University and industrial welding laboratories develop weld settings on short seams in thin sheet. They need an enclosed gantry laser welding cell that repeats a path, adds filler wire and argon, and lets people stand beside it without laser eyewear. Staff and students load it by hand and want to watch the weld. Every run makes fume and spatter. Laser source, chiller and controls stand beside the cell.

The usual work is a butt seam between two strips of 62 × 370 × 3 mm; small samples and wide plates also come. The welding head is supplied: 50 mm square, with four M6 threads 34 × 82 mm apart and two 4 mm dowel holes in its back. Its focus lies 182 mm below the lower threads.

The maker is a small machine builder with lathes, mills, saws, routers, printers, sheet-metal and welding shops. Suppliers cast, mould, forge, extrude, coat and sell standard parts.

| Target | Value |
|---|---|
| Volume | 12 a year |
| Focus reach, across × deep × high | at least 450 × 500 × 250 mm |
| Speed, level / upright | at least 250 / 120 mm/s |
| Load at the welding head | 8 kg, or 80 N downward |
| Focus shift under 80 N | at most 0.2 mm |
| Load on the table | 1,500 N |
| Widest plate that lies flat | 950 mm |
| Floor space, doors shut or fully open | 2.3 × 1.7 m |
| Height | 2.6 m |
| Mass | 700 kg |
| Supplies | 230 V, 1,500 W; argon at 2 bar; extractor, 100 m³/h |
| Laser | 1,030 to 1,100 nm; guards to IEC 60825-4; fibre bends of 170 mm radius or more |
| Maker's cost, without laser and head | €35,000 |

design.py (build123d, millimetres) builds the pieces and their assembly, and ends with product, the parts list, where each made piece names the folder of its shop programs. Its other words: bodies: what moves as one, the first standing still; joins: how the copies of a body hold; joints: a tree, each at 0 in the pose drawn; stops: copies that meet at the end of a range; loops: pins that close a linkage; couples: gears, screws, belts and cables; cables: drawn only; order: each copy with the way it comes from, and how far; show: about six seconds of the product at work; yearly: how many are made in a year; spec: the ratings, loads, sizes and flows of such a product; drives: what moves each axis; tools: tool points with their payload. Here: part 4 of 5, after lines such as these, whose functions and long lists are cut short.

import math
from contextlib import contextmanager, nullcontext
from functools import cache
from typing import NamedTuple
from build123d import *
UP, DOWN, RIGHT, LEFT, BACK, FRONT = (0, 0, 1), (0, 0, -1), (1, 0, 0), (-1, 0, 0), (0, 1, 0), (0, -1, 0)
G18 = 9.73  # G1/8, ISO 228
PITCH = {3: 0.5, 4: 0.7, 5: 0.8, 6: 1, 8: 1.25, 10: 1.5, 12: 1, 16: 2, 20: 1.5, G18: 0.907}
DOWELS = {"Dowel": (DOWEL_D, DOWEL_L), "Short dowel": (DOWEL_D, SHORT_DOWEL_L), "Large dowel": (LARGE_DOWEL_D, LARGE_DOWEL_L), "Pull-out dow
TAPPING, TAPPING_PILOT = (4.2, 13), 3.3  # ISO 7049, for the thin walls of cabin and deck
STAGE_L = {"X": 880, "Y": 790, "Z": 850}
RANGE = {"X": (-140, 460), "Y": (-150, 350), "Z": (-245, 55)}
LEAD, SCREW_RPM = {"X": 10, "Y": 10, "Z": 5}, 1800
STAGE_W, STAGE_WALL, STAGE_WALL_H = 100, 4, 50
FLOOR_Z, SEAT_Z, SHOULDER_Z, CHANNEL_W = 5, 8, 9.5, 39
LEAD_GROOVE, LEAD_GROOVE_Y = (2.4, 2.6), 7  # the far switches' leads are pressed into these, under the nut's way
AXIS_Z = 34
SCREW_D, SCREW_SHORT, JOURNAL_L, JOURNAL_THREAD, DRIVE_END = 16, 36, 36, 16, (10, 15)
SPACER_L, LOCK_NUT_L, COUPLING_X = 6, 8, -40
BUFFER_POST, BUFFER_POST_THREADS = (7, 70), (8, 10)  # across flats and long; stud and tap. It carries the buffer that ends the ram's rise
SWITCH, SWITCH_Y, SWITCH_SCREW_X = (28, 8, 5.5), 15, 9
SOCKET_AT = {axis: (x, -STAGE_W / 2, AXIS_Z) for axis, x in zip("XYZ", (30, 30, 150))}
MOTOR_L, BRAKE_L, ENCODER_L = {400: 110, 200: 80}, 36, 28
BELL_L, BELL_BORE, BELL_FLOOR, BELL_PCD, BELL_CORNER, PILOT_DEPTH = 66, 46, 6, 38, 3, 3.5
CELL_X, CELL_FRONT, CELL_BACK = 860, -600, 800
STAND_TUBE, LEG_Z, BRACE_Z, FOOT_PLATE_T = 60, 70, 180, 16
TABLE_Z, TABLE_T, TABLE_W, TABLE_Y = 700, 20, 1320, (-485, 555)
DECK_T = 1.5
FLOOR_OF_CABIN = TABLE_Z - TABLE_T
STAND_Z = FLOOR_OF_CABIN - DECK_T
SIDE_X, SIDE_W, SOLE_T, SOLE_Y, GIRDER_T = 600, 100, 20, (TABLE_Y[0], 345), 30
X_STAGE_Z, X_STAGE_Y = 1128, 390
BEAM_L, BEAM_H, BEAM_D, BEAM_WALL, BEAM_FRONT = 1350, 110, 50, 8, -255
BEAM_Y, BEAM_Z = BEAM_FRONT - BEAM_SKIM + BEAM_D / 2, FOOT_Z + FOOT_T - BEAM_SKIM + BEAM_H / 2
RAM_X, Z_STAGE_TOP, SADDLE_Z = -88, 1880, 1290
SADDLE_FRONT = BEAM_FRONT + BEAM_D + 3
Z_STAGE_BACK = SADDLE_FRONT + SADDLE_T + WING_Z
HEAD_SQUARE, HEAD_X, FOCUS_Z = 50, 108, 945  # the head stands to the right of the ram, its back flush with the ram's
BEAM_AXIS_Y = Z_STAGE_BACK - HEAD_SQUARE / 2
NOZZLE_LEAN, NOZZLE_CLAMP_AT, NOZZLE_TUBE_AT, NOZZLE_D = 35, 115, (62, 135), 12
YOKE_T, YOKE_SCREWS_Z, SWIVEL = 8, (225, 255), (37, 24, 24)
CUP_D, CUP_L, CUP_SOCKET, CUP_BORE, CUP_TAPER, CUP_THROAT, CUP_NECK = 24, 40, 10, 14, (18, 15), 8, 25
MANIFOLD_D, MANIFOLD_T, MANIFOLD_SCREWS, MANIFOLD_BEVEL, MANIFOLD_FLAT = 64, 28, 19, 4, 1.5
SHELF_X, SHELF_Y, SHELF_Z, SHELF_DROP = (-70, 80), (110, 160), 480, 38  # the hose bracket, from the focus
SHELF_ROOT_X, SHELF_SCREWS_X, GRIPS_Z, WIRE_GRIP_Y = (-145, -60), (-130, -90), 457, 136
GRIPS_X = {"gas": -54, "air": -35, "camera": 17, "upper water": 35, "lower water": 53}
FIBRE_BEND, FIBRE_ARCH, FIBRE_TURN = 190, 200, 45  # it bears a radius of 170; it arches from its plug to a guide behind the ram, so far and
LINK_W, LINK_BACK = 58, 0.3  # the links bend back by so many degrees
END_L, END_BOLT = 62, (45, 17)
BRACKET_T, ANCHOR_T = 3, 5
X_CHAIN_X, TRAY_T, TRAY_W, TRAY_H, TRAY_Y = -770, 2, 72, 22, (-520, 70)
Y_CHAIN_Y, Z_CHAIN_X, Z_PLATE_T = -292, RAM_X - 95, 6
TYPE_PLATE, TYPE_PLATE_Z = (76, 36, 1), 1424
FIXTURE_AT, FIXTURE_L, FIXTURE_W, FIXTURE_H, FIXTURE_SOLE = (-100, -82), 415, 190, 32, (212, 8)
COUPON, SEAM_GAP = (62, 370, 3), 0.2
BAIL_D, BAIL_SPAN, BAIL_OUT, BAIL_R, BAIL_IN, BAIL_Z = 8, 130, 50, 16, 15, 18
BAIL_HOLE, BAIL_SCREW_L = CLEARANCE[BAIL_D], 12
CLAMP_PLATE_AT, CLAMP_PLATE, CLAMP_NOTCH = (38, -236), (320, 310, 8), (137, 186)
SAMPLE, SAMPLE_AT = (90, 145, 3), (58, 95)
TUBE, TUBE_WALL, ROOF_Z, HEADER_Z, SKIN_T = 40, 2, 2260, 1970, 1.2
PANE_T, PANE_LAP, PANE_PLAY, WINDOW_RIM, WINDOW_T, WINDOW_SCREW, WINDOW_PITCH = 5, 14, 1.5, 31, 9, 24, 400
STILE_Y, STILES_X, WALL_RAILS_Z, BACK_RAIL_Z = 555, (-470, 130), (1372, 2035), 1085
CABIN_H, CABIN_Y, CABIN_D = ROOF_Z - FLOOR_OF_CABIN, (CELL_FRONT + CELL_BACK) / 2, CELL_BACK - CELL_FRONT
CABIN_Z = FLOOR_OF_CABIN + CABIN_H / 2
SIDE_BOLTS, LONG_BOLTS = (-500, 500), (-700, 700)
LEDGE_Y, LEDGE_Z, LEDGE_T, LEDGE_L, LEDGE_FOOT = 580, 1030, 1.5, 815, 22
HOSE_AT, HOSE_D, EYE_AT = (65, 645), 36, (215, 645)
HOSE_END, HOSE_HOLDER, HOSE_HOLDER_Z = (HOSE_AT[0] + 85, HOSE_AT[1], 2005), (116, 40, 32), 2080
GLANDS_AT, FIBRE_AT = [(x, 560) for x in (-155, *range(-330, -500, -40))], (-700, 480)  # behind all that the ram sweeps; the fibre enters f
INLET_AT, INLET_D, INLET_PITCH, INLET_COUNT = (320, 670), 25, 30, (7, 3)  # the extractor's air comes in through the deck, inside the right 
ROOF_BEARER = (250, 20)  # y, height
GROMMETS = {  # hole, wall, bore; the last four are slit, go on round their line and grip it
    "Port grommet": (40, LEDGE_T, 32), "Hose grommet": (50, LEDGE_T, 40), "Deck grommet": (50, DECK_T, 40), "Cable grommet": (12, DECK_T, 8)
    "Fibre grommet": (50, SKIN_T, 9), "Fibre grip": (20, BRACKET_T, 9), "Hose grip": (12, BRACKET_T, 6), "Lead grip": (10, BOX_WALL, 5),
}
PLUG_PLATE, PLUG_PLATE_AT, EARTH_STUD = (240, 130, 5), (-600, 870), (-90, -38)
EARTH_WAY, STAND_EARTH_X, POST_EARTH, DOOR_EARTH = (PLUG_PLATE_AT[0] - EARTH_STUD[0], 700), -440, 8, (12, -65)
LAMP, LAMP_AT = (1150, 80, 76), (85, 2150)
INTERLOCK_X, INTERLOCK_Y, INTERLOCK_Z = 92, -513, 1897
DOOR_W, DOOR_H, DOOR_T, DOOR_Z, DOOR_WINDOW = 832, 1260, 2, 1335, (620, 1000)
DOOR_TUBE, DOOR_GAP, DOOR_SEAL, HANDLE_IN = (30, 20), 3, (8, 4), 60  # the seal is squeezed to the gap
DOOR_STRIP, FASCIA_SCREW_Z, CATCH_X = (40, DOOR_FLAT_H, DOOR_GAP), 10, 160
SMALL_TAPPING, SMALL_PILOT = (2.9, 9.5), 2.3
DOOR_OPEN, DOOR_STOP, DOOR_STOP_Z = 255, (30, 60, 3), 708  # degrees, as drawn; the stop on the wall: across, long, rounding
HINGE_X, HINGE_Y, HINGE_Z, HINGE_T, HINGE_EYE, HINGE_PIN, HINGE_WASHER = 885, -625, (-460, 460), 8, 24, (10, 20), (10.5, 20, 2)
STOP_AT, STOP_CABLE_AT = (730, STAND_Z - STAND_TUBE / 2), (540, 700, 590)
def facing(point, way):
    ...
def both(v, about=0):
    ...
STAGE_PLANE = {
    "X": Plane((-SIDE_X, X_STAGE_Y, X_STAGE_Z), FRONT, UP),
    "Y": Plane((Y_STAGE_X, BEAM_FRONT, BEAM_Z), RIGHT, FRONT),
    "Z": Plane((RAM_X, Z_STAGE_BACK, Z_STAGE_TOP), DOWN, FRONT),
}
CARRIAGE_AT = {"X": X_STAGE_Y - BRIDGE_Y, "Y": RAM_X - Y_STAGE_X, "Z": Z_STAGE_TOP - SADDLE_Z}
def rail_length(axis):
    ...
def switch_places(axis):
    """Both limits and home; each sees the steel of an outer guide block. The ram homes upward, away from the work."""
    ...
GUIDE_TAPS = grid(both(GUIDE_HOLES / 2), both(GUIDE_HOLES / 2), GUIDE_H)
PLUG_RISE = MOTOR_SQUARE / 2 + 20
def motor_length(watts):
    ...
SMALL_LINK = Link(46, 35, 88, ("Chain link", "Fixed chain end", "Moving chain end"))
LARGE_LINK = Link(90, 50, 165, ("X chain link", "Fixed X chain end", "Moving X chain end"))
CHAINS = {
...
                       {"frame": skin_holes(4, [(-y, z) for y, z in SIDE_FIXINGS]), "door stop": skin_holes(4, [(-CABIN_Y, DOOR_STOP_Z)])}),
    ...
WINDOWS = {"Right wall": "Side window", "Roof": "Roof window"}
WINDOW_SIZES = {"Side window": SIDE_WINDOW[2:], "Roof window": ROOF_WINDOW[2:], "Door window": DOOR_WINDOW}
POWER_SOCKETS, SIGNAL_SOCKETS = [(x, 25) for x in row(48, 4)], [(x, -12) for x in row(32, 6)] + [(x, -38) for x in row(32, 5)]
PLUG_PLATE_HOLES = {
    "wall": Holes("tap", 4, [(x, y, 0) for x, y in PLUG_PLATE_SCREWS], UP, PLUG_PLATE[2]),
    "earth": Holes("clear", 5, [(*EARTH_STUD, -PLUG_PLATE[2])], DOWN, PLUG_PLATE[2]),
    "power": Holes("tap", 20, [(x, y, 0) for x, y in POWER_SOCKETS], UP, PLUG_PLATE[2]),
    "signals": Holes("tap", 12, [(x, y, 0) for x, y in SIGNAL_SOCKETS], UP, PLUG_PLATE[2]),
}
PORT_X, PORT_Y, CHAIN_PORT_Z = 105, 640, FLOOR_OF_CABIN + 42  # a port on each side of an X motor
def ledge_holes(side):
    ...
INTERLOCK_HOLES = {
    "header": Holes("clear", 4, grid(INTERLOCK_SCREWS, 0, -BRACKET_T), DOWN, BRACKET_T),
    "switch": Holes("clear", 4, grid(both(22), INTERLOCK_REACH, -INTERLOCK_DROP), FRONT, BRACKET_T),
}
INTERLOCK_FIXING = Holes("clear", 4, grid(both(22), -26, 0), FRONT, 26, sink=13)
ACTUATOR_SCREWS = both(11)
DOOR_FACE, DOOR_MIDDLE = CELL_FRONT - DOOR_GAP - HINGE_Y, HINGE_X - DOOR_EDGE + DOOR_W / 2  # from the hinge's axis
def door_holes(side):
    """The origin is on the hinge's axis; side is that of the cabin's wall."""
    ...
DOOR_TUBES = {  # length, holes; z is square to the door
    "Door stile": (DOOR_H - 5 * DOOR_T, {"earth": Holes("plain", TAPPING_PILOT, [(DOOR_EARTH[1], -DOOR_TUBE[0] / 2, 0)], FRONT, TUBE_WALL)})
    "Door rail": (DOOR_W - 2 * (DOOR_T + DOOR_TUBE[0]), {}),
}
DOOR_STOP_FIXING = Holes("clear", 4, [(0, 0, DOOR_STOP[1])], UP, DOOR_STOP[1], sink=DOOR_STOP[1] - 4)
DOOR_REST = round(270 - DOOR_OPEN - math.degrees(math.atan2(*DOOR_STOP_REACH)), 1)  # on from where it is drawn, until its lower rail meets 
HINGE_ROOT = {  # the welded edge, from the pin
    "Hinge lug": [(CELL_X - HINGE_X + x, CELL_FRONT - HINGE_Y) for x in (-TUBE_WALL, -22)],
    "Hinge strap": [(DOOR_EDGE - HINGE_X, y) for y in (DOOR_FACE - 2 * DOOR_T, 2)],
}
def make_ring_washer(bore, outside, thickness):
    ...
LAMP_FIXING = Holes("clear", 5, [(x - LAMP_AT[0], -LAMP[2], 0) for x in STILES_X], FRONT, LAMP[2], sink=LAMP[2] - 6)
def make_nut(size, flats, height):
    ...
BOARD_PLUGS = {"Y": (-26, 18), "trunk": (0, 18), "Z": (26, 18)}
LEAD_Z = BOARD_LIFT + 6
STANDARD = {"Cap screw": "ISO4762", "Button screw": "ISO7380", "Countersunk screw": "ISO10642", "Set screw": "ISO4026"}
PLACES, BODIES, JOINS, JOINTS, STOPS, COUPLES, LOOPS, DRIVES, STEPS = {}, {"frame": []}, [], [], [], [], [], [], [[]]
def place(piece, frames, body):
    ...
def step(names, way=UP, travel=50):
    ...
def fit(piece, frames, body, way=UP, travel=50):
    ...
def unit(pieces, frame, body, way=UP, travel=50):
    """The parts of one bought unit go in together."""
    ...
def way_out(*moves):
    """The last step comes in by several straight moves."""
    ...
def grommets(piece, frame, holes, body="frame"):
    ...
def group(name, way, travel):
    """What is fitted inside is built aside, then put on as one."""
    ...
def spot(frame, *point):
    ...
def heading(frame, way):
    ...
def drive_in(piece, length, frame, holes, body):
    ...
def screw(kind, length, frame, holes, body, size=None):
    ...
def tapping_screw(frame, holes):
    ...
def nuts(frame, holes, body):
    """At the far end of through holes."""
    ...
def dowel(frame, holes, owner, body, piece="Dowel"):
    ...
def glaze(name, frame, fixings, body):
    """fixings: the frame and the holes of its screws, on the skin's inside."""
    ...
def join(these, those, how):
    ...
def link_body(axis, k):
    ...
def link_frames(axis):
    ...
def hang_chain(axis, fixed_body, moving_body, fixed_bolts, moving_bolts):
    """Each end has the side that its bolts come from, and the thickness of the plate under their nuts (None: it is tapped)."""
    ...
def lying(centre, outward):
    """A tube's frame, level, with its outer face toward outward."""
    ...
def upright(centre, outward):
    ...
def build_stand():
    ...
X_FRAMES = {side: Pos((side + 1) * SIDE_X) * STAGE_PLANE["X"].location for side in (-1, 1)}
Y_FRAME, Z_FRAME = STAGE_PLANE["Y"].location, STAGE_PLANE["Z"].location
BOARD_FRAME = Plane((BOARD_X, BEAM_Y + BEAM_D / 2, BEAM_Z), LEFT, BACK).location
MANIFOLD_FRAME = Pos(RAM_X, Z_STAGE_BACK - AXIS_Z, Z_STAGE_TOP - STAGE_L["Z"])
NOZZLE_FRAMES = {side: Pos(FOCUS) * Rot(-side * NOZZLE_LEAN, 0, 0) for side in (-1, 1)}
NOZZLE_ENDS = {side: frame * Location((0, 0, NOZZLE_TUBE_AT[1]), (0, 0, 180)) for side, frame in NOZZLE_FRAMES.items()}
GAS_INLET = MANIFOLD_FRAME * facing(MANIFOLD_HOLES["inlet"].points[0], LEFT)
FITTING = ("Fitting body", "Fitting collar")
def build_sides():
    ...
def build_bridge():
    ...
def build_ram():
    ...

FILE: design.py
def build_chains():
    fit("Chain tray", Pos(TRAY_AT), "frame")
    tapping_screw(Pos(TRAY_AT), TRAY_HOLES["deck"])
    fit("Chain hanger", Pos(HANGER_AT), "bridge", DOWN)
    screw("Cap screw", 12, Pos(HANGER_AT), HANGER_HOLES["foot"], "bridge")
    fit("Chain anchor", Pos(ANCHOR_AT), "bridge")
    screw("Button screw", 12, Pos(ANCHOR_AT), ANCHOR_HOLES["beam"], "bridge")
    bracket = fit("Chain bracket", Pos(BRACKET_AT), "saddle", FRONT)
    join(fit("Type plate", Plane((RAM_X, SADDLE_FRONT - BRACKET_T, TYPE_PLATE_Z), RIGHT, FRONT).location, "saddle", FRONT, 10), bracket, "glue")
    screw("Button screw", 12, Pos(BRACKET_AT), BRACKET_HOLES["saddle"], "saddle")
    hang_chain("X", "frame", "bridge", (1, TRAY_T + DECK_T), (1, BRACKET_T))
    hang_chain("Y", "bridge", "saddle", (1, None), (-1, BRACKET_T))
    hang_chain("Z", "saddle", "ram", (1, BRACKET_T), (-1, Z_PLATE_T))


def build_head():
    focus = Pos(FOCUS)
    head = place("Head body", focus, "ram") + place("Cover glass", focus * Pos(0, 0, GLASS_Z), "ram")
    head += place("Head lens", focus * Pos(0, 0, FOCUS_LENS_Z), "ram") + place("Collimator lens", focus * facing((0, 0, COLLIMATOR_Z + GLASS_T), DOWN), "ram")
    head += place("Beam splitter", focus * SPLITTER_FRAME, "ram") + place("Fibre plug", focus * Pos(0, 0, HEAD_TOP), "ram")
    with group("head", FRONT, 20):
        step(head, FRONT, 20)
        dowel(focus, HEAD_DOWELS, head[:1], "ram")
    screw("Cap screw", 25, focus, MOUNT_HOLES["head"], "ram")
    fit("Hose bracket", focus, "ram", BACK)
    screw("Cap screw", 12, focus, HOSE_BRACKET_HOLES["mount"], "ram")
    for holes in ("hoses", "wire"):
        grommets("Hose grip", focus, HOSE_BRACKET_HOLES[holes], "ram")
    guide = Pos(FIBRE_GUIDE_AT)
    fit("Fibre guide", guide, "ram", BACK)
    screw("Cap screw", 8, guide, FIBRE_GUIDE_HOLES["plate"], "ram")
    grommets("Fibre grip", guide, FIBRE_GUIDE_HOLES["fibre"], "ram")
    yoke = focus * Pos(HEAD_SQUARE / 2)
    fit("Nozzle yoke", yoke, "ram", RIGHT)
    screw("Cap screw", 16, yoke, YOKE_HOLES["head"], "ram")
    fit("Swivel clamp", [frame * Pos(0, 0, NOZZLE_CLAMP_AT) for frame in NOZZLE_FRAMES.values()], "ram")
    way_out((-5, 0, 0), (0, 0, -120))
    screw("Cap screw", 20, yoke, YOKE_HOLES["swivels"], "ram")
    for side, frame in NOZZLE_FRAMES.items():
        out, back = heading(frame, DOWN), heading(frame, UP)
        fit("Nozzle tube", frame * Pos(0, 0, NOZZLE_TUBE_AT[0]), "ram", out, 40)
        fit("Set screw M5x6", frame * facing((-NOZZLE_FIT / 2 - 6, 0, NOZZLE_CLAMP_AT), LEFT), "ram", LEFT, 10)
        if side < 0:
            cup = frame * Pos(0, 0, NOZZLE_TUBE_AT[0] + CUP_SOCKET - CUP_L)
            fit("Gas cup", cup, "ram", out, 12)
            screw("Set screw", 6, cup * Pos((NOZZLE_D - NOZZLE_FIT) / 2), CUP_HOLES["set screw"], "ram")
        else:
            fit("Wire tip", frame * Pos(0, 0, NOZZLE_TUBE_AT[0]), "ram", out, 10)
            fit("Wire liner", frame * Pos(0, 0, NOZZLE_TUBE_AT[0] + TIP_THREAD), "ram", back, NOZZLE_L)
        unit(["Elbow"] if side < 0 else FITTING, NOZZLE_ENDS[side], "ram", back, 7)
    fit("Gas manifold", MANIFOLD_FRAME, "ram", DOWN, 10)
    screw("Cap screw", 30, MANIFOLD_FRAME, MANIFOLD_HOLES["block"], "ram")
    unit(FITTING, GAS_INLET, "ram", LEFT, 10)
    fit("Gas valve", MANIFOLD_FRAME * Pos(0, 0, -MANIFOLD_T), "ram", DOWN, 12)


def build_fixtures():
    base = Pos(*FIXTURE_AT, TABLE_Z)
    top = base * Pos(0, 0, FIXTURE_H)
    with group("fixture", UP, 20):  # it is loaded on the bench, and carried in by its bails
        owner = fit("Fixture base", base, "frame", UP, 20)
        for turn, way in ((0, BACK), (180, FRONT)):
            fit("Bail", base * Rot(0, 0, turn) * Pos(0, FIXTURE_L / 2 - BAIL_IN, BAIL_Z), "frame", way, 25)
        screw("Set screw", BAIL_SCREW_L, base * Pos(0, 0, BAIL_Z - BAIL_D / 2 - BAIL_SCREW_L), FIXTURE_HOLES["set screws"], "frame")
        dowel(base, FIXTURE_HOLES["stop pins"], owner, "frame")
        fit("Backing bar", top, "frame", UP, 20)
        screw("Countersunk screw", 14, top, BACKING_HOLES["base"], "frame")
        for turn in (0, 180):
            half = top * Rot(0, 0, turn)
            join(fit("Weld coupon", half * Pos((COUPON[0] + SEAM_GAP) / 2), "frame", UP, 20), owner, "rests")  # the clamp bar presses it down
            fit("Clamp bar", half * Pos(0, 0, COUPON[2]), "frame", UP, 20)
            screw("Cap screw", 25, half * Pos(0, 0, COUPON[2]), BAR_HOLES["base"], "frame")
    screw("Cap screw", 40, base, FIXTURE_HOLES["table"], "frame")
    plate = Pos(*CLAMP_PLATE_AT, TABLE_Z)
    fit("Clamp plate", plate, "frame", UP, 20)
    screw("Cap screw", 20, plate, CLAMP_PLATE_HOLES["table"], "frame")
    for frame in TOGGLE_FRAMES:
        unit(("Toggle clamp", "Toggle grip"), plate * frame, "frame")
        screw("Cap screw", 8, plate * frame, TOGGLE_BASE, "frame")
    join(fit("Sample plate", Pos(*SAMPLE_AT, TABLE_Z), "frame", UP, 20), ["Table-1"], "rests")


PLUG_FRAME = BACK_PLANE.location * Pos(-PLUG_PLATE_AT[0], PLUG_PLATE_AT[1])
INTERLOCK_FRAMES = {side: Pos(side * INTERLOCK_X, INTERLOCK_Y, INTERLOCK_Z) * Rot(0, 90 - 90 * side, 0) for side in (-1, 1)}
STOP_FRAME = FRONT_PLANE.location * Location((*STOP_AT, SKIN_T), (0, 0, 90))
STOP_GLAND_AT = (0, STOP_A / 2, STOP_BASE_H / 2)
DOOR_FRAMES = {side: Location((side * HINGE_X, HINGE_Y, DOOR_Z), (0, 0, side * DOOR_OPEN)) for side in (-1, 1)}
HINGE_SEATS = {side: [Pos(side * HINGE_X, HINGE_Y, DOOR_Z + z - HINGE_T - HINGE_WASHER[2]) for z in HINGE_Z] for side in (-1, 1)}
LUG_FRAMES = {  # the wire leaves along x
    "plate": PLUG_FRAME * Plane(PLUG_PLATE_HOLES["earth"].points[0], FRONT, DOWN).location,
    "stand": Plane((STAND_EARTH_X, CELL_BACK - STAND_TUBE, STAND_Z - STAND_TUBE / 2), LEFT, FRONT).location,
    **{("post", side): Plane((side * (CELL_X - TUBE / 2 + POST_EARTH), CELL_FRONT, CABIN_Z), DOWN, FRONT).location for side in (-1, 1)},
    **{("door", side): frame * Plane(door_holes(side)["earth"].points[0], UP, (side, 0, 0)).location for side, frame in DOOR_FRAMES.items()},
}


def earth(frame, body, length=None):
    """A ring terminal on bare metal, under a spring washer and an M5 screw (without a length, a tapping screw)."""
    out = heading(frame, UP)
    fit("Earth lug", frame, body, out, 15)
    fit("Spring washer", frame * Pos(0, 0, LUG_T), body, out, 15)
    fit(f"Cap screw M5x{length}" if length else "Tapping screw", frame * Pos(0, 0, LUG_T + SPRING_WASHER[2]), body, out, 25)


def weld_cabin():
    half = TUBE / 2
    x, front, back, (floor, roof) = CELL_X - half, CELL_FRONT + half, CELL_BACK - half, RAILS_Z
    posts, tops, lugs = {}, [], []

    def member(piece, frame, way, *onto):
        names = fit(piece, frame, "frame", way, 60)
        join(names, sum(onto, []), "weld")
        return names

    def side_frame(side, out, longs):
        posts[side, 0] = member("Front post", upright((side * x, front, CABIN_Z), out) * Rot(0, 90 + 90 * side, 0), out, longs[0])
        rails = member("Side floor rail", lying((side * x, CABIN_Y, floor), out), out, posts[side, 0])
        rails += member("Side roof rail", lying((side * x, CABIN_Y, roof), out), out, posts[side, 0])
        tops.append(rails[1])
        posts[side, 1] = member("Rear post", upright((side * x, back, CABIN_Z), BACK if side > 0 else LEFT), out, rails, longs[1])
        stile = member("Side stile", upright((side * x, STILE_Y, CABIN_Z), out), out, rails)
        for z in WALL_RAILS_Z[side > 0:]:
            member("Wall rail", lying((side * x, (front + STILE_Y) / 2, z), out), out, posts[side, 0], stile)

    side_frame(-1, LEFT, ([], []))
    fronts = [member(piece, lying((0, front, z), FRONT), FRONT, posts[-1, 0]) for piece, z in (("Sill", floor), ("Header", HEADER_Z), ("Long roof rail", roof))]
    backs = [member(piece, lying((0, back, z), BACK), BACK, posts[-1, 1]) for piece, z in (("Back floor rail", floor), ("Back rail", BACK_RAIL_Z), ("Long roof rail", roof))]
    side_frame(1, RIGHT, (sum(fronts, []), sum(backs, [])))
    stiles = [member(piece, upright((at, back, BACK_STILE_Z), BACK), BACK, *backs[1:]) for piece, at in zip(("Back stile", "Seam stile"), STILES_X)]
    member("Corner rail", lying(((STILES_X[0] - x) / 2, back, WALL_RAILS_Z[1]), BACK), BACK, posts[-1, 1], stiles[0])
    member("Roof bearer", Pos(0, ROOF_BEARER[0], ROOF_Z - ROOF_BEARER[1] / 2), UP, tops)
    for side, seats in HINGE_SEATS.items():
        lugs += [(at, member("Hinge lug", at * Rot(0, 90 - 90 * side, 0), FRONT, posts[side, 0])) for at in seats]
    return lugs


def build_cabin():
    ledges = {side: Pos(LEDGE_X[side], LEDGE_Y, FLOOR_OF_CABIN) for side in (-1, 1)}
    grommets("Cable grommet", Pos(0, 0, STAND_Z), DECK_HOLES["cable"])
    grommets("Deck grommet", Pos(0, 0, STAND_Z), DECK_HOLES["hose"])
    for side, name in ((-1, "Left"), (1, "Right")):
        holes = ledge_holes(side)
        with group(f"{name.lower()} ledge", BACK, 250):
            fit(f"{name} ledge", ledges[side], "frame")
            grommets("Port grommet", ledges[side], holes["cables"])
            grommets(*(("Hose grommet", ledges[side], holes["hose"]) if side > 0 else ("Port grommet", ledges[side], holes["chain"])))
        tapping_screw(ledges[side], holes["deck"])
    baffle = Pos(*INLET_AT, FLOOR_OF_CABIN)
    fit("Inlet baffle", baffle, "frame", BACK, 200)
    tapping_screw(baffle, INLET_BAFFLE_HOLES)
    with group("cabin frame", UP, 1500):
        lugs = weld_cabin()
    for at, lug in lugs:  # once the frame is coated
        join(fit("Hinge pin", at * Pos(0, 0, -HINGE_T / 2), "frame", UP, 20), lug, "press")
        fit("Hinge washer", at * Pos(0, 0, HINGE_T / 2), "frame", UP, 20)
    for x, y, _ in CABIN_BOLTS:
        fit("Cap screw M5x12", Pos(x, y, FLOOR_OF_CABIN + TUBE_WALL), "frame")
        way_out((0, 0, 55), (0, math.copysign(60, y), 0) if abs(x) == LONG_BOLTS[1] else (math.copysign(60, x), 0, 0))
    for side, frame in INTERLOCK_FRAMES.items():
        tapping_screw(ledges[side], ledge_holes(side)["rail"])
        bracket = Pos(side * INTERLOCK_X, CELL_FRONT + TUBE / 2, HEADER_Z - TUBE / 2)
        fit("Interlock bracket", bracket, "frame", DOWN, 20)
        tapping_screw(bracket, INTERLOCK_HOLES["header"])
        fit("Door interlock", frame, "frame", DOWN, 40)
        screw("Cap screw", 20, frame, INTERLOCK_FIXING, "frame")
        nuts(bracket, INTERLOCK_HOLES["switch"], "frame")
        for z, turn in ((FLOOR_OF_CABIN + TUBE, 0), (HEADER_Z - TUBE / 2, 180)):  # on the sill and under the header
            catch = Location((side * CATCH_X, CELL_FRONT - DOOR_GAP, z), (0, turn, 0))
            unit(("Catch housing", "Catch magnet"), catch, "frame", heading(catch, UP))
            drive_in("Small tapping screw", SMALL_TAPPING[1], catch, CATCH_SLOTS, "frame")
        earth(LUG_FRAMES["post", side], "frame")
    lamp = Pos(LAMP_AT[0], CELL_BACK - TUBE, LAMP_AT[1])
    fit("Lamp", lamp, "frame", UP, 200)
    tapping_screw(lamp, LAMP_FIXING)
    holder = Pos(STILES_X[1], CELL_BACK - TUBE, HOSE_HOLDER_Z)
    fit("Hose holder", holder, "frame", FRONT, 100)
    tapping_screw(holder, HOSE_HOLDER_FIXING)
    tapping_screw(upright((STILES_X[1], CELL_BACK - TUBE / 2, BACK_STILE_Z), BACK), CABIN_TUBES["Seam stile"][1]["spare"])
    for name, panel in PANELS.items():
        frame = panel.plane.location
        out = heading(frame, UP)
        with group(name.lower(), out, 60) if panel.opening or name == "Skirt" else nullcontext():
            fit(name, frame, "frame", out, 20)
            if name in WINDOWS:
                glaze(WINDOWS[name], frame * Pos(*panel.opening[:2], SKIN_T), (frame, panel.holes["window"]), "frame")
            if name == "Roof":
                fit("Gland", [Pos(x, y, ROOF_Z + SKIN_T) for x, y in GLANDS_AT], "frame", UP, 15)
                fit("Gland nut", [Pos(x, y, ROOF_Z - 2.8) for x, y in GLANDS_AT], "frame", DOWN, 15)
                grommets("Fibre grommet", frame, panel.holes["fibre"])
                fit("Eye bolt", Pos(*EYE_AT, ROOF_Z), "frame", DOWN, 20)
                fit("Nut M6", Pos(*EYE_AT, ROOF_Z + SKIN_T), "frame", UP, 20)
            if name == "Left back wall":
                fit("Connector plate", PLUG_FRAME, "frame", FRONT, 20)
                screw("Button screw", 6, frame, panel.holes["plate"], "frame")
                earth(LUG_FRAMES["plate"], "frame", 20)  # its end takes the lug of the cabinet's earth wire
                nuts(PLUG_FRAME, PLUG_PLATE_HOLES["earth"], "frame")
                fit("Power socket", [PLUG_FRAME * Pos(at) for at in POWER_SOCKETS], "frame", BACK, 10)
                fit("Plate socket", [PLUG_FRAME * Pos(at) for at in SIGNAL_SOCKETS], "frame", BACK, 10)
            if name == "Skirt":
                grommets("Cable grommet", frame, panel.holes["cable"])
        if name == "Skirt":
            screw("Button screw", 8, frame, panel.holes["frame"], "frame")
        else:
            tapping_screw(frame, panel.holes["frame"])
        if "door stop" in panel.holes:
            stop = frame * Pos(panel.holes["door stop"].points[0])
            fit("Door stop", stop, "frame", out, 20)
            tapping_screw(stop, DOOR_STOP_FIXING)
    with group("stop station", FRONT, 20):
        fit("Stop base", STOP_FRAME, "frame")
        fit("Stop gland", STOP_FRAME * Plane(STOP_GLAND_AT, RIGHT, BACK).location, "frame", LEFT, 15)
    screw("Cap screw", 10, FRONT_PLANE.location, shifted(PANELS["Skirt"].holes["stop"], (0, 0, STOP_WALL)), "frame")
    unit(("Stop lid", "Stop collar", "Stop head"), STOP_FRAME, "frame", FRONT, 20)


def hang_doors():
    for k, (side, name) in enumerate(((-1, "Left"), (1, "Right"))):
        body, frame = f"{name.lower()} door", DOOR_FRAMES[side]
        out, inward, middle, skin = heading(frame, FRONT), heading(frame, BACK), -side * DOOR_MIDDLE, DOOR_FACE - DOOR_T
        tube_x, tube_y, tube_z = (DOOR_W - DOOR_TUBE[0]) / 2 - DOOR_T, skin - DOOR_TUBE[1] / 2, (DOOR_H - DOOR_TUBE[0]) / 2 - DOOR_T
        with group(body, UP, 40):
            leaf = fit(f"{name} door", frame, body)
            join(fit("Door handle", frame * Plane((middle - side * (DOOR_W / 2 - HANDLE_IN), skin, -100), DOWN, LEFT).location, body, out, 30), leaf, "weld")
            stiles = fit("Door stile", [frame * Plane((middle + edge * tube_x, tube_y, 0), UP, (0, -edge, 0)).location for edge in (-1, 1)], body, out, 30)
            join(stiles, leaf, "weld")  # stitch welds
            join(fit("Door rail", [frame * Plane((middle, tube_y, z), RIGHT, FRONT).location for z in both(tube_z)], body, out, 30), leaf + stiles, "weld")
            join(fit("Hinge strap", [frame * Location((0, 0, z), (0, 90 - 90 * side, 0)) for z in HINGE_Z], body, out, 30), leaf, "weld")
            if side < 0:  # it covers the gap between the doors, so this one is shut first
                join(fit("Door strip", frame * Plane((HINGE_X, DOOR_FACE, 0), LEFT, BACK).location, body, inward, 30), leaf, "weld")
            glaze("Door window", frame * Plane((middle, skin, 0), RIGHT, FRONT).location, (frame, door_holes(side)["window"]), body)
            join(fit("Door seal", frame * Location((-side * HINGE_X, DOOR_FACE, 0), (0, 90 - 90 * side, 0)), body, inward, 10), leaf, "glue")
            fit("Interlock actuator", frame * Pos(side * (INTERLOCK_X - HINGE_X), DOOR_FACE, INTERLOCK_Z - DOOR_Z), body, inward, 20)
            screw("Button screw", 10, frame, door_holes(side)["actuator"], body)
            earth(LUG_FRAMES["door", side], body)
        # it is swung by hand; shut, two magnetic catches hold it with 60 N each against the seal's 45, and right open, the magnet in its stop
        JOINTS.append({"name": body, "type": "hinge", "on": "frame", "moves": body, "at": frame.position, "axis": (0, 0, side), "range": [-DOOR_OPEN, DOOR_REST], "lifts_off": True, "holds_by": "hand"})
        STOPS.append({"joint": body, "at": DOOR_REST, "between": [f"Door rail-{2 * k + 1}", f"Door stop-{k + 1}"]})


# Z's last 35 mm serve work on the table and the clamp plate; while head or ram is over the fixture, the program keeps above them
for axis, on, moves, way in (("X", "frame", "bridge", BACK), ("Y", "bridge", "saddle", RIGHT), ("Z", "saddle", "ram", UP)):
    JOINTS.append({"name": axis, "type": "slide", "on": on, "moves": moves, "at": spot(STAGE_PLANE[axis].location, CARRIAGE_AT[axis], 0, AXIS_Z), "axis": way, "range": RANGE[axis]})
for build in (build_stand, build_sides, build_bridge, build_ram, build_chains, build_head, build_fixtures, build_cabin, hang_doors):
    build()


# ======== Cables and hoses
#
# The control cabinet stands apart; all leads but the camera's end at the connector plate in the back wall.
# 230 V, 6.5 A from the mains, through a 16 A breaker, to four servo drivers in the cabinet; each has its power lead on an M23 socket:
#   left X, right X and Y: 400 W, 2.8 A rated, 8.4 A peak, 4 x 1 mm2; Z: 200 W, 1.6 A rated, 4.8 A peak, 4 x 1 mm2 and two cores for the brake.
# 5 V, 0.1 A from each driver to its encoder: one encoder lead a motor, on an M12 socket; it carries the winding's thermal protector too.
# 24 V, 5 A from the cabinet's power supply:
#   Z brake, 0.3 A, from the Z driver's brake output, in the Z power lead;
#   limit and home switches, 10 mA each, to the drivers' inputs: one lead for each X stage, and the trunk to the junction board for Y and Z;
#   lamp, 1.3 A, on its own lead; the head's camera, 0.2 A, on the lead through the roof.
# The stop button (two NC contacts) and both door interlocks have a lead each to the safety relay,
# which takes the torque off all four drivers, drops the brake and closes the laser's shutter.
# Earth, 6 mm2: from the cabinet to the stud in the connector plate, and on to the stand. Table and cabin are screwed into the stand's bare threads,
# the skins are masked under their screws' heads, each door has a strap, and bridge and ram are earthed by the earth cores of their motors' leads.
# Fibre, cooling water, shield gas, cross-jet air and filler wire come through the roof; their solenoid valves and the wire feeder stand with the laser.
# Each of these lines hangs behind the ram's sweep, with a tenth or more of its length to spare at the farthest corner.

YELLOW, BLUE, HOSE, EARTH = "#e3cf3a plastic", "#3b5fb0 plastic", "white plastic", "#7fae2e plastic"
POWER_D, ENCODER_D, SIGNAL_D, SWITCH_LEAD_D, TUBING_D, FIBRE_D, CABLE_BEND = 7, 6, 5, 2.4, 6, 9, 24
CABLES = []


def cable(d, finish, *stretches):
    CABLES.append({"d": d, "finish": finish, "through": [[body, [round(v, 2) for v in point], [round(v, 4) for v in way]] for stretch in stretches for body, point, way in stretch]})


def run(body, *corners, radius=CABLE_BEND):
    """Straight between the corners, with a bend at each."""
    points = [Vector(corner) for corner in corners]
    ways = [(b - a).normalized() for a, b in zip(points, points[1:])]
    through = [(body, points[0], ways[0])]
    for corner, a, b in zip(points[1:], ways, ways[1:]):
        angle, inward = math.radians(a.get_angle(b)), (b - a * a.dot(b)).normalized()
        centre, count = corner + (inward - a * math.tan(angle / 2)) * radius, math.ceil(angle / 0.6)
        for turn in (angle * k / count for k in range(count + 1)):
            through.append((body, centre + (a * math.sin(turn) - inward * math.cos(turn)) * radius, a * math.cos(turn) + inward * math.sin(turn)))
    return through + [(body, points[-1], ways[-1])]


def hanging(start, *points, end):
    """A free curve; start and end are (body, point, direction), the others (body, point)."""
    places = [Vector(p[1]) for p in (start, *points, end)]
    middle = [(p[0], b, ((b - a).normalized() + (c - b).normalized()).normalized()) for p, a, b, c in zip(points, places, places[1:], places[2:])]
    return [start, *middle, end]


def in_chain(axis, lane):
    """Where a cable enters the fixed end, its way through the links, and where it leaves the moving end."""
    fixed, moving = chain_ends(axis)
    links = [(link_body(axis, k), spot(frame, CHAINS[axis].link.pitch / 2, *lane), heading(frame, RIGHT)) for k, frame in enumerate(link_frames(axis))]
    return spot(fixed, -END_L, *lane), links, spot(moving, END_L, *lane)


def from_plate(socket, depth):
    start = spot(PLUG_FRAME, *socket, -PLUG_PLATE[2])
    return [start, (start.X, depth, start.Z)]


def up_port(socket, x, y, level):
    """From a socket along the duct, and up toward a port of the ledge."""
    start, turn = from_plate(socket, 735)
    return [start, turn, (start.X, 735, level), (x, y, level)]


def motor_plugs(frame, watts):
    """The tips of the power plug and of the encoder plug."""
    back = -BELL_L - motor_length(watts)
    return spot(frame, back + 16, PLUG_RISE, AXIS_Z), spot(frame, back - ENCODER_L / 2, PLUG_RISE, AXIS_Z)


def sensor_plug(axis, frame):
    return spot(frame * facing(SOCKET_AT[axis], FRONT), 0, 0, 38)


def wire_switches(axis, frame, body):
    """On X and Y the leads rise to their socket along the bearing block's face, out of the guide blocks' reach."""
    x, y, z = SOCKET_AT[axis]
    level = FLOOR_Z + 1.5
    sunk = FLOOR_Z - LEAD_GROOVE[1] + SWITCH_LEAD_D / 2
    for at, lane in switch_places(axis):
        start, groove = at - SWITCH[0] / 2, math.copysign(LEAD_GROOVE_Y, lane)
        jog = [(start - 10, lane, level), (start - 30, groove, level), (start - 48, groove, sunk), (x + 40, groove, sunk), (x + 22, groove, level)] * (at > STAGE_L[axis] / 2)
        corners = [(start, lane, level), *jog, (x - 2, groove if jog else lane, level), (x - 2, y + 17, z), (x - 2, y + STAGE_WALL, z)]
        cable(SWITCH_LEAD_D, "black plastic", run(body, *[spot(frame, *c) for c in corners], radius=3.2 * SWITCH_LEAD_D))


def wire_sides():
    for k, (side, frame) in enumerate(X_FRAMES.items()):
        wire_switches("X", frame, "frame")
        x = side * SIDE_X + PORT_X
        for d, socket, tip, y in zip((POWER_D, ENCODER_D), (POWER_SOCKETS[1 - k], SIGNAL_SOCKETS[1 - k]), motor_plugs(frame, 400), both(6, PORT_Y)):
            cable(d, YELLOW, run("frame", *up_port(socket, x, y, 965 + 2 * d), (x, y, tip.Z), (x, tip.Y, tip.Z), tip))
        tip, x = sensor_plug("X", frame), side * SIDE_X - PORT_X
        cable(SIGNAL_D, YELLOW, run("frame", *up_port(SIGNAL_SOCKETS[7 - k], x, PORT_Y - 8, 955), (x, PORT_Y - 8, tip.Z), (x - 20, tip.Y, tip.Z), tip))
    coil = [(SIDE_X - STAGE_W / 2 - 20 + 15 * math.cos(a), GIRDER_Y[0] + 12 + 2.5 * a, X_STAGE_Z + 31 + 15 * math.sin(a)) for a in [math.pi / 2 * k for k in range(1, 11)]]
    cable(3.5, YELLOW, hanging(("frame", (SIDE_X - STAGE_W / 2, GIRDER_Y[0] + 8, X_STAGE_Z + 46), LEFT), *[("frame", p) for p in coil],  # earth bond, stage to girder; its lugs are left off
                             end=("frame", (SIDE_X - STAGE_W / 2, GIRDER_Y[0] + 60, X_STAGE_Z - 12), RIGHT)))


def to_bridge(socket, lane, level):
    """Through the duct and the X chain; gives the way so far, and the corners that rise behind the left foot."""
    entry, links, out = in_chain("X", lane)
    z, depth = CHAIN_PORT_Z + lane[1], 690 + 2 * lane[1]
    floor = run("frame", *from_plate(socket, depth), (entry.X, depth, z), (entry.X, LEDGE_Y - 50, z), (entry.X, LEDGE_Y - 160, entry.Z), entry)
    rise = out.Y + 45 + lane[1]
    return floor + links, [out, (out.X, rise, out.Z), (out.X, rise, level)]


def to_ram(lane, corners):
    """From the bridge through the Y and Z chains; gives the way so far, and the corners that turn up beside the ram."""
    entry, links, out = in_chain("Y", (lane, 0))
    start, upper, end = in_chain("Z", (lane, 0))
    low, side, turn = out.Z - 62, start.X - 60, end.Z - 80
    bridge = run("bridge", *corners, entry - (42, 0, 0), entry)
    saddle = run("saddle", out, (side, out.Y, out.Z), (side, out.Y - 8, low), (start.X, start.Y, low), start)
    return bridge + links + saddle + upper, [end, (end.X, end.Y, turn), (Z_CHAIN_X - 62, end.Y - lane, turn)]

def board_plug(name):
    return spot(BOARD_FRAME, BOARD_PLUGS[name][0], BOARD_PLUGS[name][1] + 4, LEAD_Z)


def wire_bridge():
    top = BEAM_Z + BEAM_H / 2
    wire_switches("Y", Y_FRAME, "bridge")
    wire_switches("Z", Z_FRAME, "ram")
    for d, socket, lane, tip in zip((POWER_D, ENCODER_D), (POWER_SOCKETS[2], SIGNAL_SOCKETS[2]), ((-8.5, -4), (-4, 4)), motor_plugs(Y_FRAME, 400)):
        level = top + 8 * d + 20
        way, corners = to_bridge(socket, lane, level)
        cable(d, YELLOW, way, run("bridge", *corners, (tip.X + 55, BEAM_Y + 10, level), (tip.X, tip.Y, level), tip))
    for d, socket, lane, tip, across in zip((POWER_D, ENCODER_D), (POWER_SOCKETS[3], SIGNAL_SOCKETS[3]), ((0, -4), (4, 4)), motor_plugs(Z_FRAME, 200), (-8.5, 0)):
        way, corners = to_bridge(socket, lane, top + 26)
        onward, rise = to_ram(across, [*corners, (-550, BEAM_Y - 10 + across, top + 26)])
        x, y, _ = rise[-1]
        behind, loop = Z_STAGE_BACK + 74 - across, tip.X + 105 - 8 * d
        cable(d, YELLOW, way, onward, run("ram", *rise, (x, y, 1740), (RAM_X - 90, behind, 1950), (RAM_X + 50, behind, 1950), (loop, tip.Y, 1975), (loop, tip.Y, tip.Z), tip))
    trunk, y_plug, z_plug = (board_plug(name) for name in ("trunk", "Y", "Z"))
    way, corners = to_bridge(SIGNAL_SOCKETS[4], (8.5, -4), top + 60)
    cable(SIGNAL_D, YELLOW, way, run("bridge", *corners, (trunk.X, trunk.Y, top + 60), trunk))
    tip, behind = sensor_plug("Y", Y_FRAME), y_plug.Y + 6
    cable(SIGNAL_D, YELLOW, run("bridge", y_plug, (y_plug.X, y_plug.Y, top + 15), (tip.X, behind, top + 15), (tip.X, behind, tip.Z - 30), tip - (0, 0, 30), tip))
    onward, rise = to_ram(8.5, [z_plug, (z_plug.X, z_plug.Y, top + 38), (z_plug.X - 14, BEAM_Y - 10, top + 30)])
    tip = sensor_plug("Z", Z_FRAME)
    cable(SIGNAL_D, YELLOW, onward, run("ram", *rise, (rise[-1][0], tip.Y, tip.Z), tip))


def wire_cabin():
    wall, level = TUBE - CELL_X + 6, WALL_RAILS_Z[1] + 24
    for k, (side, frame) in enumerate(INTERLOCK_FRAMES.items()):
        tip, x, y, z = spot(frame, 54, -13, 0), -SIDE_X - PORT_X + 6 * side, CELL_FRONT + TUBE + 8, HEADER_Z - 8 + 8 * k
        along = [(x, PORT_Y + 7, 1300), (wall, PORT_Y + 7, 1500), (wall, PORT_Y + 7, level + 7 * k), (wall, y, level + 7 * k), (wall, y, z)]
        loop = [(tip.X - 110 * (side < 0) + 15, y, z), (tip.X + side * 55, tip.Y, z - 12), (tip.X + side * 55, tip.Y, tip.Z), tip]
        if side < 0:
            loop = [(-20, y, z), (-20, tip.Y + 22, z), (tip.X - 45, tip.Y, z), (tip.X - 45, tip.Y, tip.Z), tip]
        cable(SIGNAL_D, YELLOW, run("frame", *up_port(SIGNAL_SOCKETS[10 - k], x, PORT_Y + 7, 940 + 7 * k), *along, *loop, radius=17))
    x, y = -SIDE_X + PORT_X - 9, CELL_BACK - TUBE - 38
    cable(SIGNAL_D, BLUE, run("frame", *up_port(SIGNAL_SOCKETS[5], x, PORT_Y, 945), (x, PORT_Y, 1200), (x - 25, y, 1400), (x - 25, y, LAMP_AT[1]), (LAMP_AT[0] - LAMP[0] / 2, y, LAMP_AT[1])))
    (x, y, z), tip = STOP_CABLE_AT, spot(STOP_FRAME, 0, 0, STOP_BASE_H / 2)
    start, turn = from_plate(SIGNAL_SOCKETS[8], 745)
    cable(ENCODER_D, "grey plastic", run("frame", start, turn, (x, y, start.Z), (x, y, z), (x, tip.Y - 16, z), (x, tip.Y - 16, tip.Z - 22), (x + 40, tip.Y, tip.Z), tip, spot(STOP_FRAME, 0, 0, STOP_H - 10), radius=19))


def wire_earth():
    def end(lug):
        return spot(LUG_FRAMES[lug], *LUG_END)

    (x, y), plate, stand = EARTH_WAY, end("plate"), end("stand")
    cable(SIGNAL_D, EARTH, run("frame", plate, plate - (0, 0, 50), (x, y, plate.Z - 50), (x, y, stand.Z), (x + 20, stand.Y, stand.Z), stand, radius=16))
    for side, body in ((-1, "left door"), (1, "right door")):
        post, door = end(("post", side)), end(("door", side))
        cable(SIGNAL_D, EARTH, hanging(("frame", post, DOWN), ("frame", (side * (HINGE_X + 8), HINGE_Y - 14, (post.Z + door.Z) / 2)), end=(body, door, DOWN)))


def lay_hoses():
    def head(x, y, z):
        return spot(Pos(FOCUS), x, y, z)

    def feed(entry, d, finish, loop, ram):
        roof = run("frame", (*entry, ROOF_Z + 40), (*entry, ROOF_Z - 40))
        cable(d, finish, roof[:-1], hanging(roof[-1], *[("frame", p) for p in loop], end=ram[0]), ram[1:])

    def through_grip(name, *corners):
        x, y = GRIPS_X[name], SHELF_Y[1]
        return run("ram", head(x, y + 20, GRIPS_Z), *corners)

    x = GRIPS_X["camera"]
    feed(GLANDS_AT[0], ENCODER_D, YELLOW, [(-190, 545, 1940), (-255, 520, 1550), (-235, 515, 1130)],
         through_grip("camera", head(x, SHELF_Y[0] - 18, GRIPS_Z), head(x, SHELF_Y[0] - 18, CAMERA_TOP + 60), head(-8, CAMERA_Y - 2, CAMERA_TOP + 60), head(0, CAMERA_Y, CAMERA_TOP)))
    top, elbow = head(0, 0, HEAD_TOP + FIBRE_PLUG_L), Vector(*FOCUS[:2], FIBRE_GRIP_AT.Z)
    cable(FIBRE_D, HOSE, run("frame", (*FIBRE_AT, ROOF_Z + 40), (*FIBRE_AT, 1855), (-735, 545, 1545), (-460, 320, 1580), radius=FIBRE_BEND),
          run("ram", FIBRE_GRIP_AT + FIBRE_WAY * 20, elbow, top, radius=FIBRE_BEND))
    gas, wire, x = spot(GAS_INLET, 0, 0, FITTING_H), NOZZLE_ENDS[1], GRIPS_X["gas"]
    lines = [through_grip("gas", head(x, SHELF_Y[0], GRIPS_Z), head(x, SHELF_Y[0] - 10, 380), (gas.X - 40, gas.Y + 90, gas.Z + 240), (gas.X - 40, gas.Y, gas.Z + 110), gas - (40, 0, 0), gas)]
    for name, (side, z) in HEAD_PORTS.items():
        x = GRIPS_X[name]
        lines.append(through_grip(name, head(x, SHELF_Y[0], GRIPS_Z), head(side * BANJO_X, BANJO_Y + 40, z), head(side * BANJO_X, BANJO_Y, z)))
    for k, (entry, ram) in enumerate(zip(GLANDS_AT[-2:0:-1], lines)):
        bundle = [(-285 + 9 * k, 555, 1950), (-250 + 9 * k, 545, 1520), (-215 + 9 * k, 525, 1170)]
        feed(entry, TUBING_D, HOSE, bundle if k else [(-340, 600, 1950), (-480, 600, 1650), (-430, 480, 1250)], ram)  # the gas line hangs apart
    # the filler wire's conduit takes wide bends: it arches into the shelf from above, and turns once more, into its nozzle
    knee = head(0, WIRE_GRIP_Y, WIRE_GRIP_Y / math.tan(math.radians(NOZZLE_LEAN)))
    feed(GLANDS_AT[-1], TUBING_D, HOSE, [(-300, 560, 1950), (-265, 560, 1540), (-200, 450, 1270)],
         run("ram", head(0, WIRE_GRIP_Y + 105, SHELF_Z + 110), head(0, WIRE_GRIP_Y, SHELF_Z + 110), knee, spot(wire, 0, 0, FITTING_H), radius=100))
    valve, elbow = spot(MANIFOLD_FRAME, -VALVE_OUT, 0, -MANIFOLD_T - VALVE_DROP), spot(NOZZLE_ENDS[-1], ELBOW_REACH, 0, ELBOW_RISE)
    cable(TUBING_D, "black plastic", run("ram", valve, valve - (30, 0, 0), (valve.X - 30, elbow.Y, valve.Z + 20), (elbow.X - 85, elbow.Y, valve.Z + 20), elbow - (25, 0, 0), elbow))
    # the fume hose comes from the extractor up through deck and ledge; it and its thin branch are parked on a wire from the eye bolt
    x, y = HOSE_AT
    cable(HOSE_D, "black rubber", hanging(("frame", (x, y, STAND_Z - 120), UP), ("frame", (x, y, LEDGE_Z - 60)), ("frame", (x, y, LEDGE_Z + 60)), ("frame", (x + 34, y, 1600)), end=("frame", HOSE_END, (0.25, 0, 1))))
    cable(2, "dark grey steel", run("frame", HOSE_END, (*EYE_AT, ROOF_Z - 32)))
    cable(24, "black rubber", hanging(("frame", (x + 62, y, 1945), (-0.45, 0, -1)), ("frame", (-60, y, 1817)), ("frame", (-265, y, 1983)), end=("frame", (STILES_X[0] + 30, CELL_BACK - TUBE - 14, 2080), (-1, 0.4, 0))))


for lay in (wire_sides, wire_bridge, wire_cabin, wire_earth, lay_hoses):
    lay()



WELD_Y, WELD_Z = FIXTURE_AT[0] - FOCUS[0], TABLE_Z + FIXTURE_H + COUPON[2] - FOCUS_Z
(SEAM_START, SEAM_END), HIGH = both(COUPON[1] / 2, FIXTURE_AT[1] - BEAM_AXIS_Y), RANGE["Z"][1]
PATH = [((SEAM_START, WELD_Y, WELD_Z), 1.3), ((SEAM_END, WELD_Y, WELD_Z), 2.0), ((SEAM_END, WELD_Y, 0), 1.3),
        ((RANGE["X"][1], RANGE["Y"][1], HIGH), 1.6), ((0, 0, 0), 1.6)]


def rolling(axis, travel):
    """The links' hinges as the chain rolls; the two that stay most bent are left to close the loop."""
    drawn, now, ends = chain_bends(axis), chain_bends(axis, travel), [chain_bends(axis, end) for end in RANGE[axis]]
    least = [min(bends) for bends in zip(*ends)]
    bent = [k for k, bend in enumerate(least) if bend > sorted(least)[-2] - 2]
    return {link_body(axis, k): round(now[k] - drawn[k], 2) for k in range(len(drawn)) if k not in (bent[0], bent[-1])}


def show():
    moves, start = [], Vector()
    for point, seconds in PATH:
        way = Vector(point) - start
        count = math.ceil(max(abs(v) for v in way) / 35)
        for k in range(1, count + 1):
            at = dict(zip("XYZ", (round(v, 1) for v in start + way * k / count)))
            links = {name: angle for axis in at for name, angle in rolling(axis, at[axis]).items()}
            moves.append({"move": {**at, **links}, "seconds": round(seconds / count, 3), "steady": True})
        start = Vector(point)
    return moves


# ======== Parts list

ALUMINIUM, SHEET, STEEL = "aluminium 6061-T6", "aluminium 5052-H32", "mild steel S235"
BLACK, SILVER, GREY, WHITE = "#1b1c1e anodised aluminium", "anodised aluminium", "#7a7b74 paint", "white paint"
MADE = [
    (STEEL, "black paint", [*STAND_TUBES, "Foot plate", "Deck", "Inlet baffle", "Chain tray"]),
    (STEEL, WHITE, [*[name for name in CABIN_TUBES if name not in ("Header", "Sill")], *HINGE_ROOT, *DOOR_TUBES, "Roof bearer", "Door strip", "Door handle", "Left door", "Right door", "Left ledge", "Right ledge", *list(PANELS)[:5]]),
    (STEEL, "#2b2d2a paint", ["Header", "Sill", "Fascia", "Skirt"]),  # header and sill get this coat in a second, masked pass
    (STEEL, "blackened steel", ["Nut housing", "Bearing spacer"]),
    (STEEL, "#7d7970 steel", ["Clamp bar"]),
    (STEEL, "zinc steel", ["Bail", "Hose bracket", "Fibre guide"]),
    (STEEL, "#8b8279 steel", ["Weld coupon"]),
    (STEEL, "#7f8a8e steel", ["Sample plate"]),
    (ALUMINIUM, "aluminium", ["Table", "Fixture base"]),
    ("aluminium 6063-T6", SILVER, ["X base", "Y base", "Z base"]),
    (ALUMINIUM, SILVER, ["Stage carriage"]),
    (ALUMINIUM, BLACK, ["Sole", "Post", "Girder", "Gusset", "Left foot", "Right foot", "Beam", "Arm", "Saddle", "Saddle cheek", "Cross carriage", "Stage bearing block", "Stage end block",
                        "Cross bearing block", "Cross end block", "Motor bell", "Head mount", "Nozzle yoke", "Swivel clamp", "Gas manifold", "Ram chain plate", "Connector plate"]),
    (ALUMINIUM, "#45474f aluminium", ["Clamp plate"]),
    (SHEET, SILVER, ["X cover", "Index plate", "Type plate", "Interlock bracket"]),
    (SHEET, GREY, ["Y hood", "Upper Z cover", "Lower Z cover", "Chain bracket"]),
    (SHEET, BLACK, ["Chain hanger", "Chain anchor"]),
    ("brass C360", "brass", ["Nozzle tube"]),
    ("copper", "copper", ["Gas cup", "Backing bar"]),
    ("PA12", "black plastic", ["Board box"]),
    ("FR4", "green", ["Junction board"]),
]
PIECES = {name: {"folder": name.lower().replace(" ", "_"), "material": material, "finish": finish} for material, finish, names in MADE for name in names}


def buy(piece, sold_as, material, finish, grams, *threads):
    PIECES[piece] = {"bought": sold_as, "material": material, "finish": finish, "grams": grams, **({"threads": list(threads)} if threads else {})}


def thread(male, d, start, way, length, pitch=None):
    return {"male": male, "d": d, "pitch": pitch or PITCH[d], "from": list(start), "to": list(Vector(start) + Vector(way) * length)}


ORIGIN = (0, 0, 0)
for axis in STAGE_L:
    guide = f"profile rail and carriage 15, standard, with seals and funnel grease nipples, {rail_length(axis)} long, 11.4 kN"
    buy(f"{axis} rail", guide, "bearing steel", "ground steel", round(1.45 * rail_length(axis)))
    buy(f"{axis} guide block", guide, "bearing steel", "ground steel", 180, *[thread(False, 4, p, DOWN, 5) for p in GUIDE_TAPS])
    long, lead = STAGE_L[axis] - SCREW_SHORT, LEAD[axis]
    drive = f"ball screw and nut 16 x {lead}, with wipers and grease nipple, thread {long} long, {10.8 if lead == 10 else 13.5} kN"
    buy(f"{axis} ball screw", drive, "bearing steel", "bright steel", round(1.5 * long), thread(True, 12, (-JOURNAL_L, 0, 0), RIGHT, JOURNAL_THREAD))
    buy(f"{axis} ball nut", drive, "bearing steel", "grey steel", 240)
for watts, sold_as in ((400, "AC servo motor 230 V 400 W, 1.27 N m, 60 mm flange, thermal protector, 17-bit absolute encoder"),
                       (200, "AC servo motor 230 V 200 W, 0.64 N m, 60 mm flange, thermal protector, 17-bit absolute encoder, 24 V spring brake 1.3 N m")):
    buy(f"{watts} W case", sold_as, "aluminium", "#2e2f35 paint", 250 + watts // 4)
    buy(f"{watts} W stator", sold_as, "copper", "copper", 150 + watts)
    buy(f"{watts} W rotor", sold_as, "steel", "bright steel", 200 + watts // 4)
    buy(f"{watts} W encoder", sold_as, "PA6-GF30", "black plastic", 90)
buy("200 W brake", sold_as, "steel", "#2e2f35 paint", 450)
for ring in ("inner", "outer"):
    buy(f"Fixed bearing {ring} ring", "angular contact ball bearing 7001 2RS, sealed and greased for life, 12 x 28 x 8", "bearing steel", "ground steel", 7 if ring == "inner" else 16)
    PIECES[f"Floating bearing {ring} ring"] = {"bought": "BEARING 6000"}
buy("Lock nut", "self-locking bearing nut M12x1", "steel", "blackened steel", 9, thread(False, 12, ORIGIN, UP, LOCK_NUT_L))
buy("Bearing shim", "shim ring 20 x 28 x 0.5, steel, DIN 988", "steel", "steel", 1.2)
buy("Circlip", "shaft circlip DIN 471 10 x 1, groove 9.6 x 1.1", "spring steel", "blackened spring steel", 0.43)
buy("Coupling", "bellows coupling 32 x 40 with clamp hubs, bores 10 and 14, 4.5 N m", "stainless steel 304", "stainless steel", 70)
buy("Buffer", "polyurethane bump stop 10 x 10, M4 stud", "steel", "black rubber", 3, thread(True, 4, ORIGIN, DOWN, 8))
buy("Buffer post", "male-female hexagon standoff M4 x 70 + 8, 7 across flats, steel", "steel", "zinc steel", 23,
    thread(True, 4, ORIGIN, DOWN, BUFFER_POST_THREADS[0]), thread(False, 4, (0, 0, BUFFER_POST[1]), DOWN, BUFFER_POST_THREADS[1]))
buy("Limit switch", "flat inductive proximity switch 24 V PNP, 2.5 mm", "PBT-GF30", "yellow plastic", 6)
buy("Signal socket", "panel socket M12, 5 pins, 30 V 2 A", "brass", "nickel", 12, thread(True, 12, ORIGIN, DOWN, STAGE_WALL), thread(True, 12, (0, 0, 4), UP, 10))
buy("Plate socket", "flange socket M12, 8 pins, 30 V 2 A", "brass", "nickel", 12, thread(True, 12, ORIGIN, DOWN, STAGE_WALL))
buy("Power socket", "panel socket M23, 6 pins, 630 V 28 A", "brass", "nickel", 55, thread(True, 20, ORIGIN, DOWN, STAGE_WALL))
buy("Sensor plug", "moulded cable plug M12, 5 pins", "TPU", "yellow plastic", 14, thread(False, 12, ORIGIN, UP, 8))
buy("Port plug", "blanking plug M12 x 1, hex socket", "brass", "nickel", 5, thread(True, 12, ORIGIN, DOWN, STAGE_WALL))
for link in (SMALL_LINK, LARGE_LINK):
    buy(link.pieces[0], f"energy chain {LINK_W} x {link.height}, pitch {link.pitch}, bend radius {link.radius}", "PA6-GF30", "black plastic", round(link.pitch * link.height / 54))
    for piece in link.pieces[1:]:
        buy(piece, f"locking end brackets for energy chain {LINK_W} x {link.height}, with cable tie combs", "PA6-GF30", "black plastic", link.height + 10)
buy("Beam plug", "tube end plug 110 x 50", "LDPE", "black plastic", 20)
HEAD = "fibre laser welding head 50 x 50, f 125 and 200, with camera and cross jet"
buy("Head body", HEAD, "aluminium", BLACK, 2700, *[thread(False, 5, (HEAD_SQUARE / 2, 0, z), LEFT, 10) for z in YOKE_SCREWS_Z],
    *[thread(False, 6, p, FRONT, HEAD_TAP_DEPTH) for p in HEAD_TAPS])
buy("Fibre plug", HEAD, "stainless steel 304", "#3a3f48 paint", 250)
for piece in (*FOCAL_LENGTH, "Beam splitter", "Cover glass"):
    buy(piece, HEAD, "glass", "clear", 7)
buy("Wire tip", "wire guide tip M6 x 45, for 1.0 wire", "copper", "blackened steel", 14, thread(True, 6, ORIGIN, UP, TIP_THREAD))
buy("Wire liner", "steel liner 2.0 x 4.5 for 1.0 to 1.2 wire, cut to length", "steel", "steel", 5)
FITTING_SOLD = "push-in pneumatic fitting M6, 6 mm tube, straight, 10 bar"
buy("Fitting body", FITTING_SOLD, "brass", "nickel", 11.1, thread(True, 6, ORIGIN, DOWN, FITTING_LT))
buy("Fitting collar", FITTING_SOLD, "pom", "black plastic", 0.26)
buy("Elbow", "banjo connector M6 for 6 mm tube", "brass", "nickel", 9, thread(True, 6, ORIGIN, DOWN, 5))
buy("Gas valve", "angle needle valve G1/8 to 6 mm tube", "brass", "brass", 130, thread(True, G18, ORIGIN, UP, 7))
buy("Toggle clamp", "horizontal toggle clamp 900 N", "steel", "zinc steel", 130)
buy("Toggle grip", "horizontal toggle clamp 900 N", "PVC", "#b5202c plastic", 14)
LEVELLER_SOLD = "levelling foot M16 x 80, base 80, 800 kg"
buy("Levelling foot stud", LEVELLER_SOLD, "zinc steel", "zinc steel", 188.6, thread(True, 16, ORIGIN, UP, LEVELLER_STUD))
buy("Levelling foot base", LEVELLER_SOLD, "pa6", "black plastic", 29.9)
buy("Lamp", "LED machine lamp 24 V 30 W, 1150 long", "PC", "white plastic", 1800)
for name, (width, height) in WINDOW_SIZES.items():
    window = f"laser safety window {width} x {height} in its frame, OD 6+ at 1030 to 1100 nm, certified to IEC 60825-4"
    buy(name, window, "acrylic", "clear", round((width + 2 * PANE_LAP) * (height + 2 * PANE_LAP) * PANE_T * 1.19e-3, -1))
    buy(f"{name} frame", window, "aluminium", SILVER, round(1.09 * (width + height + 2 * WINDOW_RIM), -1),
        *[thread(False, 4, (u, v, 0), UP, WINDOW_T) for u, v in window_fixings(0, 0, width, height)])
buy("Window washer", "thick flat washer M4, DIN 7349, 4.3 x 12 x 1.6, 200 HV", "steel", "zinc steel", 1.2)
buy("Door seal", "self-adhesive light seal tape 8 x 4, black open-cell foam", "foam", "black rubber", 5)
buy("Door stop", "magnetic door stop 30 x 60 with rubber buffer, 3 kg", "steel", "black rubber", 90)
buy("Door interlock", "coded safety switch, two channels, 24 V, range 12 mm", "PBT-GF30", "#641c20 plastic", 110)
buy("Interlock actuator", "coded actuator on its stand-off", "PBT-GF30", "#641c20 plastic", 50, *[thread(False, 4, (x, 0, 0), BACK, 10) for x in ACTUATOR_SCREWS])
for part, material, colour, grams in (("base", "abs", "grey", 71), ("lid", "abs", "yellow", 40), ("collar", "pa6", "black", 14), ("head", "pa6", "red", 14)):
    buy(f"Stop {part}", "emergency stop station 68 x 68, 40 mm head, 2 NC", material, f"{colour} plastic", grams)
for name, (hole, wall, bore) in GROMMETS.items():
    buy(name, f"rubber grommet, hole {hole}, wall {wall}, bore {bore}", "rubber", "black rubber", round(hole**2 / 300, 1))
PIECES["Stop base"]["threads"] = [thread(False, STOP_ENTRY, STOP_GLAND_AT, FRONT, STOP_WALL, 1.41)]
buy("Stop gland", "nylon cord grip PG13.5, 24 across flats, for 6 to 12 cable", "pa6", "light grey plastic", 12.6, thread(True, STOP_ENTRY, ORIGIN, DOWN, 8, 1.41))
buy("Catch housing", "magnetic catch 50 x 15, 6 kg", "abs", "black plastic", 4.1)
buy("Catch magnet", "magnetic catch 50 x 15, 6 kg", "ferrite magnet between mild steel poles", "zinc steel", 15.5)
buy("Earth lug", "bare ring terminal 6 mm2, M5", "copper, tinned", "tin", 2.2)
buy("Spring washer", "spring lock washer M5, DIN 127 B, 5.1 x 9.2 x 1.2", "spring steel", "zinc steel", 0.4)
buy("Gland nut", "hex lock nut M16x1.5, 19 across flats, 2.8 high", "brass", "nickel", 3, thread(False, 16, ORIGIN, UP, 2.8, 1.5))
buy("Eye bolt", "eye bolt M6", "steel", "zinc steel", 25, thread(True, 6, ORIGIN, UP, 13))
buy("Hose holder", "wall holder 116 for 36 mm hose", "pa6", "#a8434a plastic", 60)
buy("Board spacer", "aluminium round spacer M3 x 5, plain, outside 6", "aluminium", "aluminium", 0.3)
PIECES["Foot plate"]["threads"] = [thread(False, 16, ORIGIN, UP, FOOT_PLATE_T)]
PIECES["Gland"] = {"bought": "GLAND M16"}
for name, size in DOWELS.items():
    PIECES[name] = {"bought": "ISO2338 {}x{}".format(*size)}
buy("Pull-out dowel", "parallel pin 8 x 20 with internal thread M5, hardened, ISO 8735", "steel", "ground steel", 6.5)
PIECES["Hinge pin"] = {"bought": "ISO2338 {}x{}".format(*HINGE_PIN)}
PIECES["Tapping screw"] = {"bought": "TAPPING {}x{}".format(*TAPPING), "finish": "zinc steel"}
PIECES["Small tapping screw"] = {"bought": "TAPPING {}x{}".format(*SMALL_TAPPING), "finish": "zinc steel"}
PIECES["Hinge washer"] = {"bought": "NYLON M10"}
for name in PLACES:
    kind, _, size = name.rpartition(" ")
    if name not in PIECES:
        PIECES[name] = {"bought": f"{STANDARD.get(kind, 'ISO4032')} {size}"}
for name in ("Cap screw M10x35", "Cap screw M6x20"):
    PIECES[name]["finish"] = "zinc steel"


GAS_WAYS = [  # through manifold and valve, and through the nozzle
    (spot(GAS_INLET, 0, 0, FITTING_H - 2), spot(MANIFOLD_FRAME, 3 - VALVE_OUT, 0, -MANIFOLD_T - VALVE_DROP)),
    (spot(NOZZLE_ENDS[-1], ELBOW_REACH - 3, 0, ELBOW_RISE), spot(NOZZLE_FRAMES[-1], 0, 0, NOZZLE_TUBE_AT[0] + CUP_SOCKET - CUP_L + 3)),
]


def copies(piece, shape):
    return [frame * shape for frame in PLACES[piece]]


if __name__ == "__main__":
    assembly = Compound(children=[
        *copies("Stand leg", make_stand_tube("Stand leg")),  # Stand leg
        *copies("Stand side rail", make_stand_tube("Stand side rail")),  # Stand side rail
        *copies("Stand side brace", make_stand_tube("Stand side brace")),  # Stand side brace
        *copies("Stand long rail", make_stand_tube("Stand long rail")),  # Stand long rail
        *copies("Stand long brace", make_stand_tube("Stand long brace")),  # Stand long brace
        *copies("Stand bearer", make_stand_tube("Stand bearer")),  # Stand bearer
        *copies("Foot plate", make_foot_plate()),  # Foot plate
        *copies("Levelling foot stud", make_leveller_stud()),  # Levelling foot stud
        *copies("Levelling foot base", make_leveller_base()),  # Levelling foot base
        *copies("Nut M16", make_nut(16, 24, 14.8)),  # Nut M16
        *copies("Earth lug", make_earth_lug()),  # Earth lug
        *copies("Spring washer", make_ring_washer(*SPRING_WASHER)),  # Spring washer
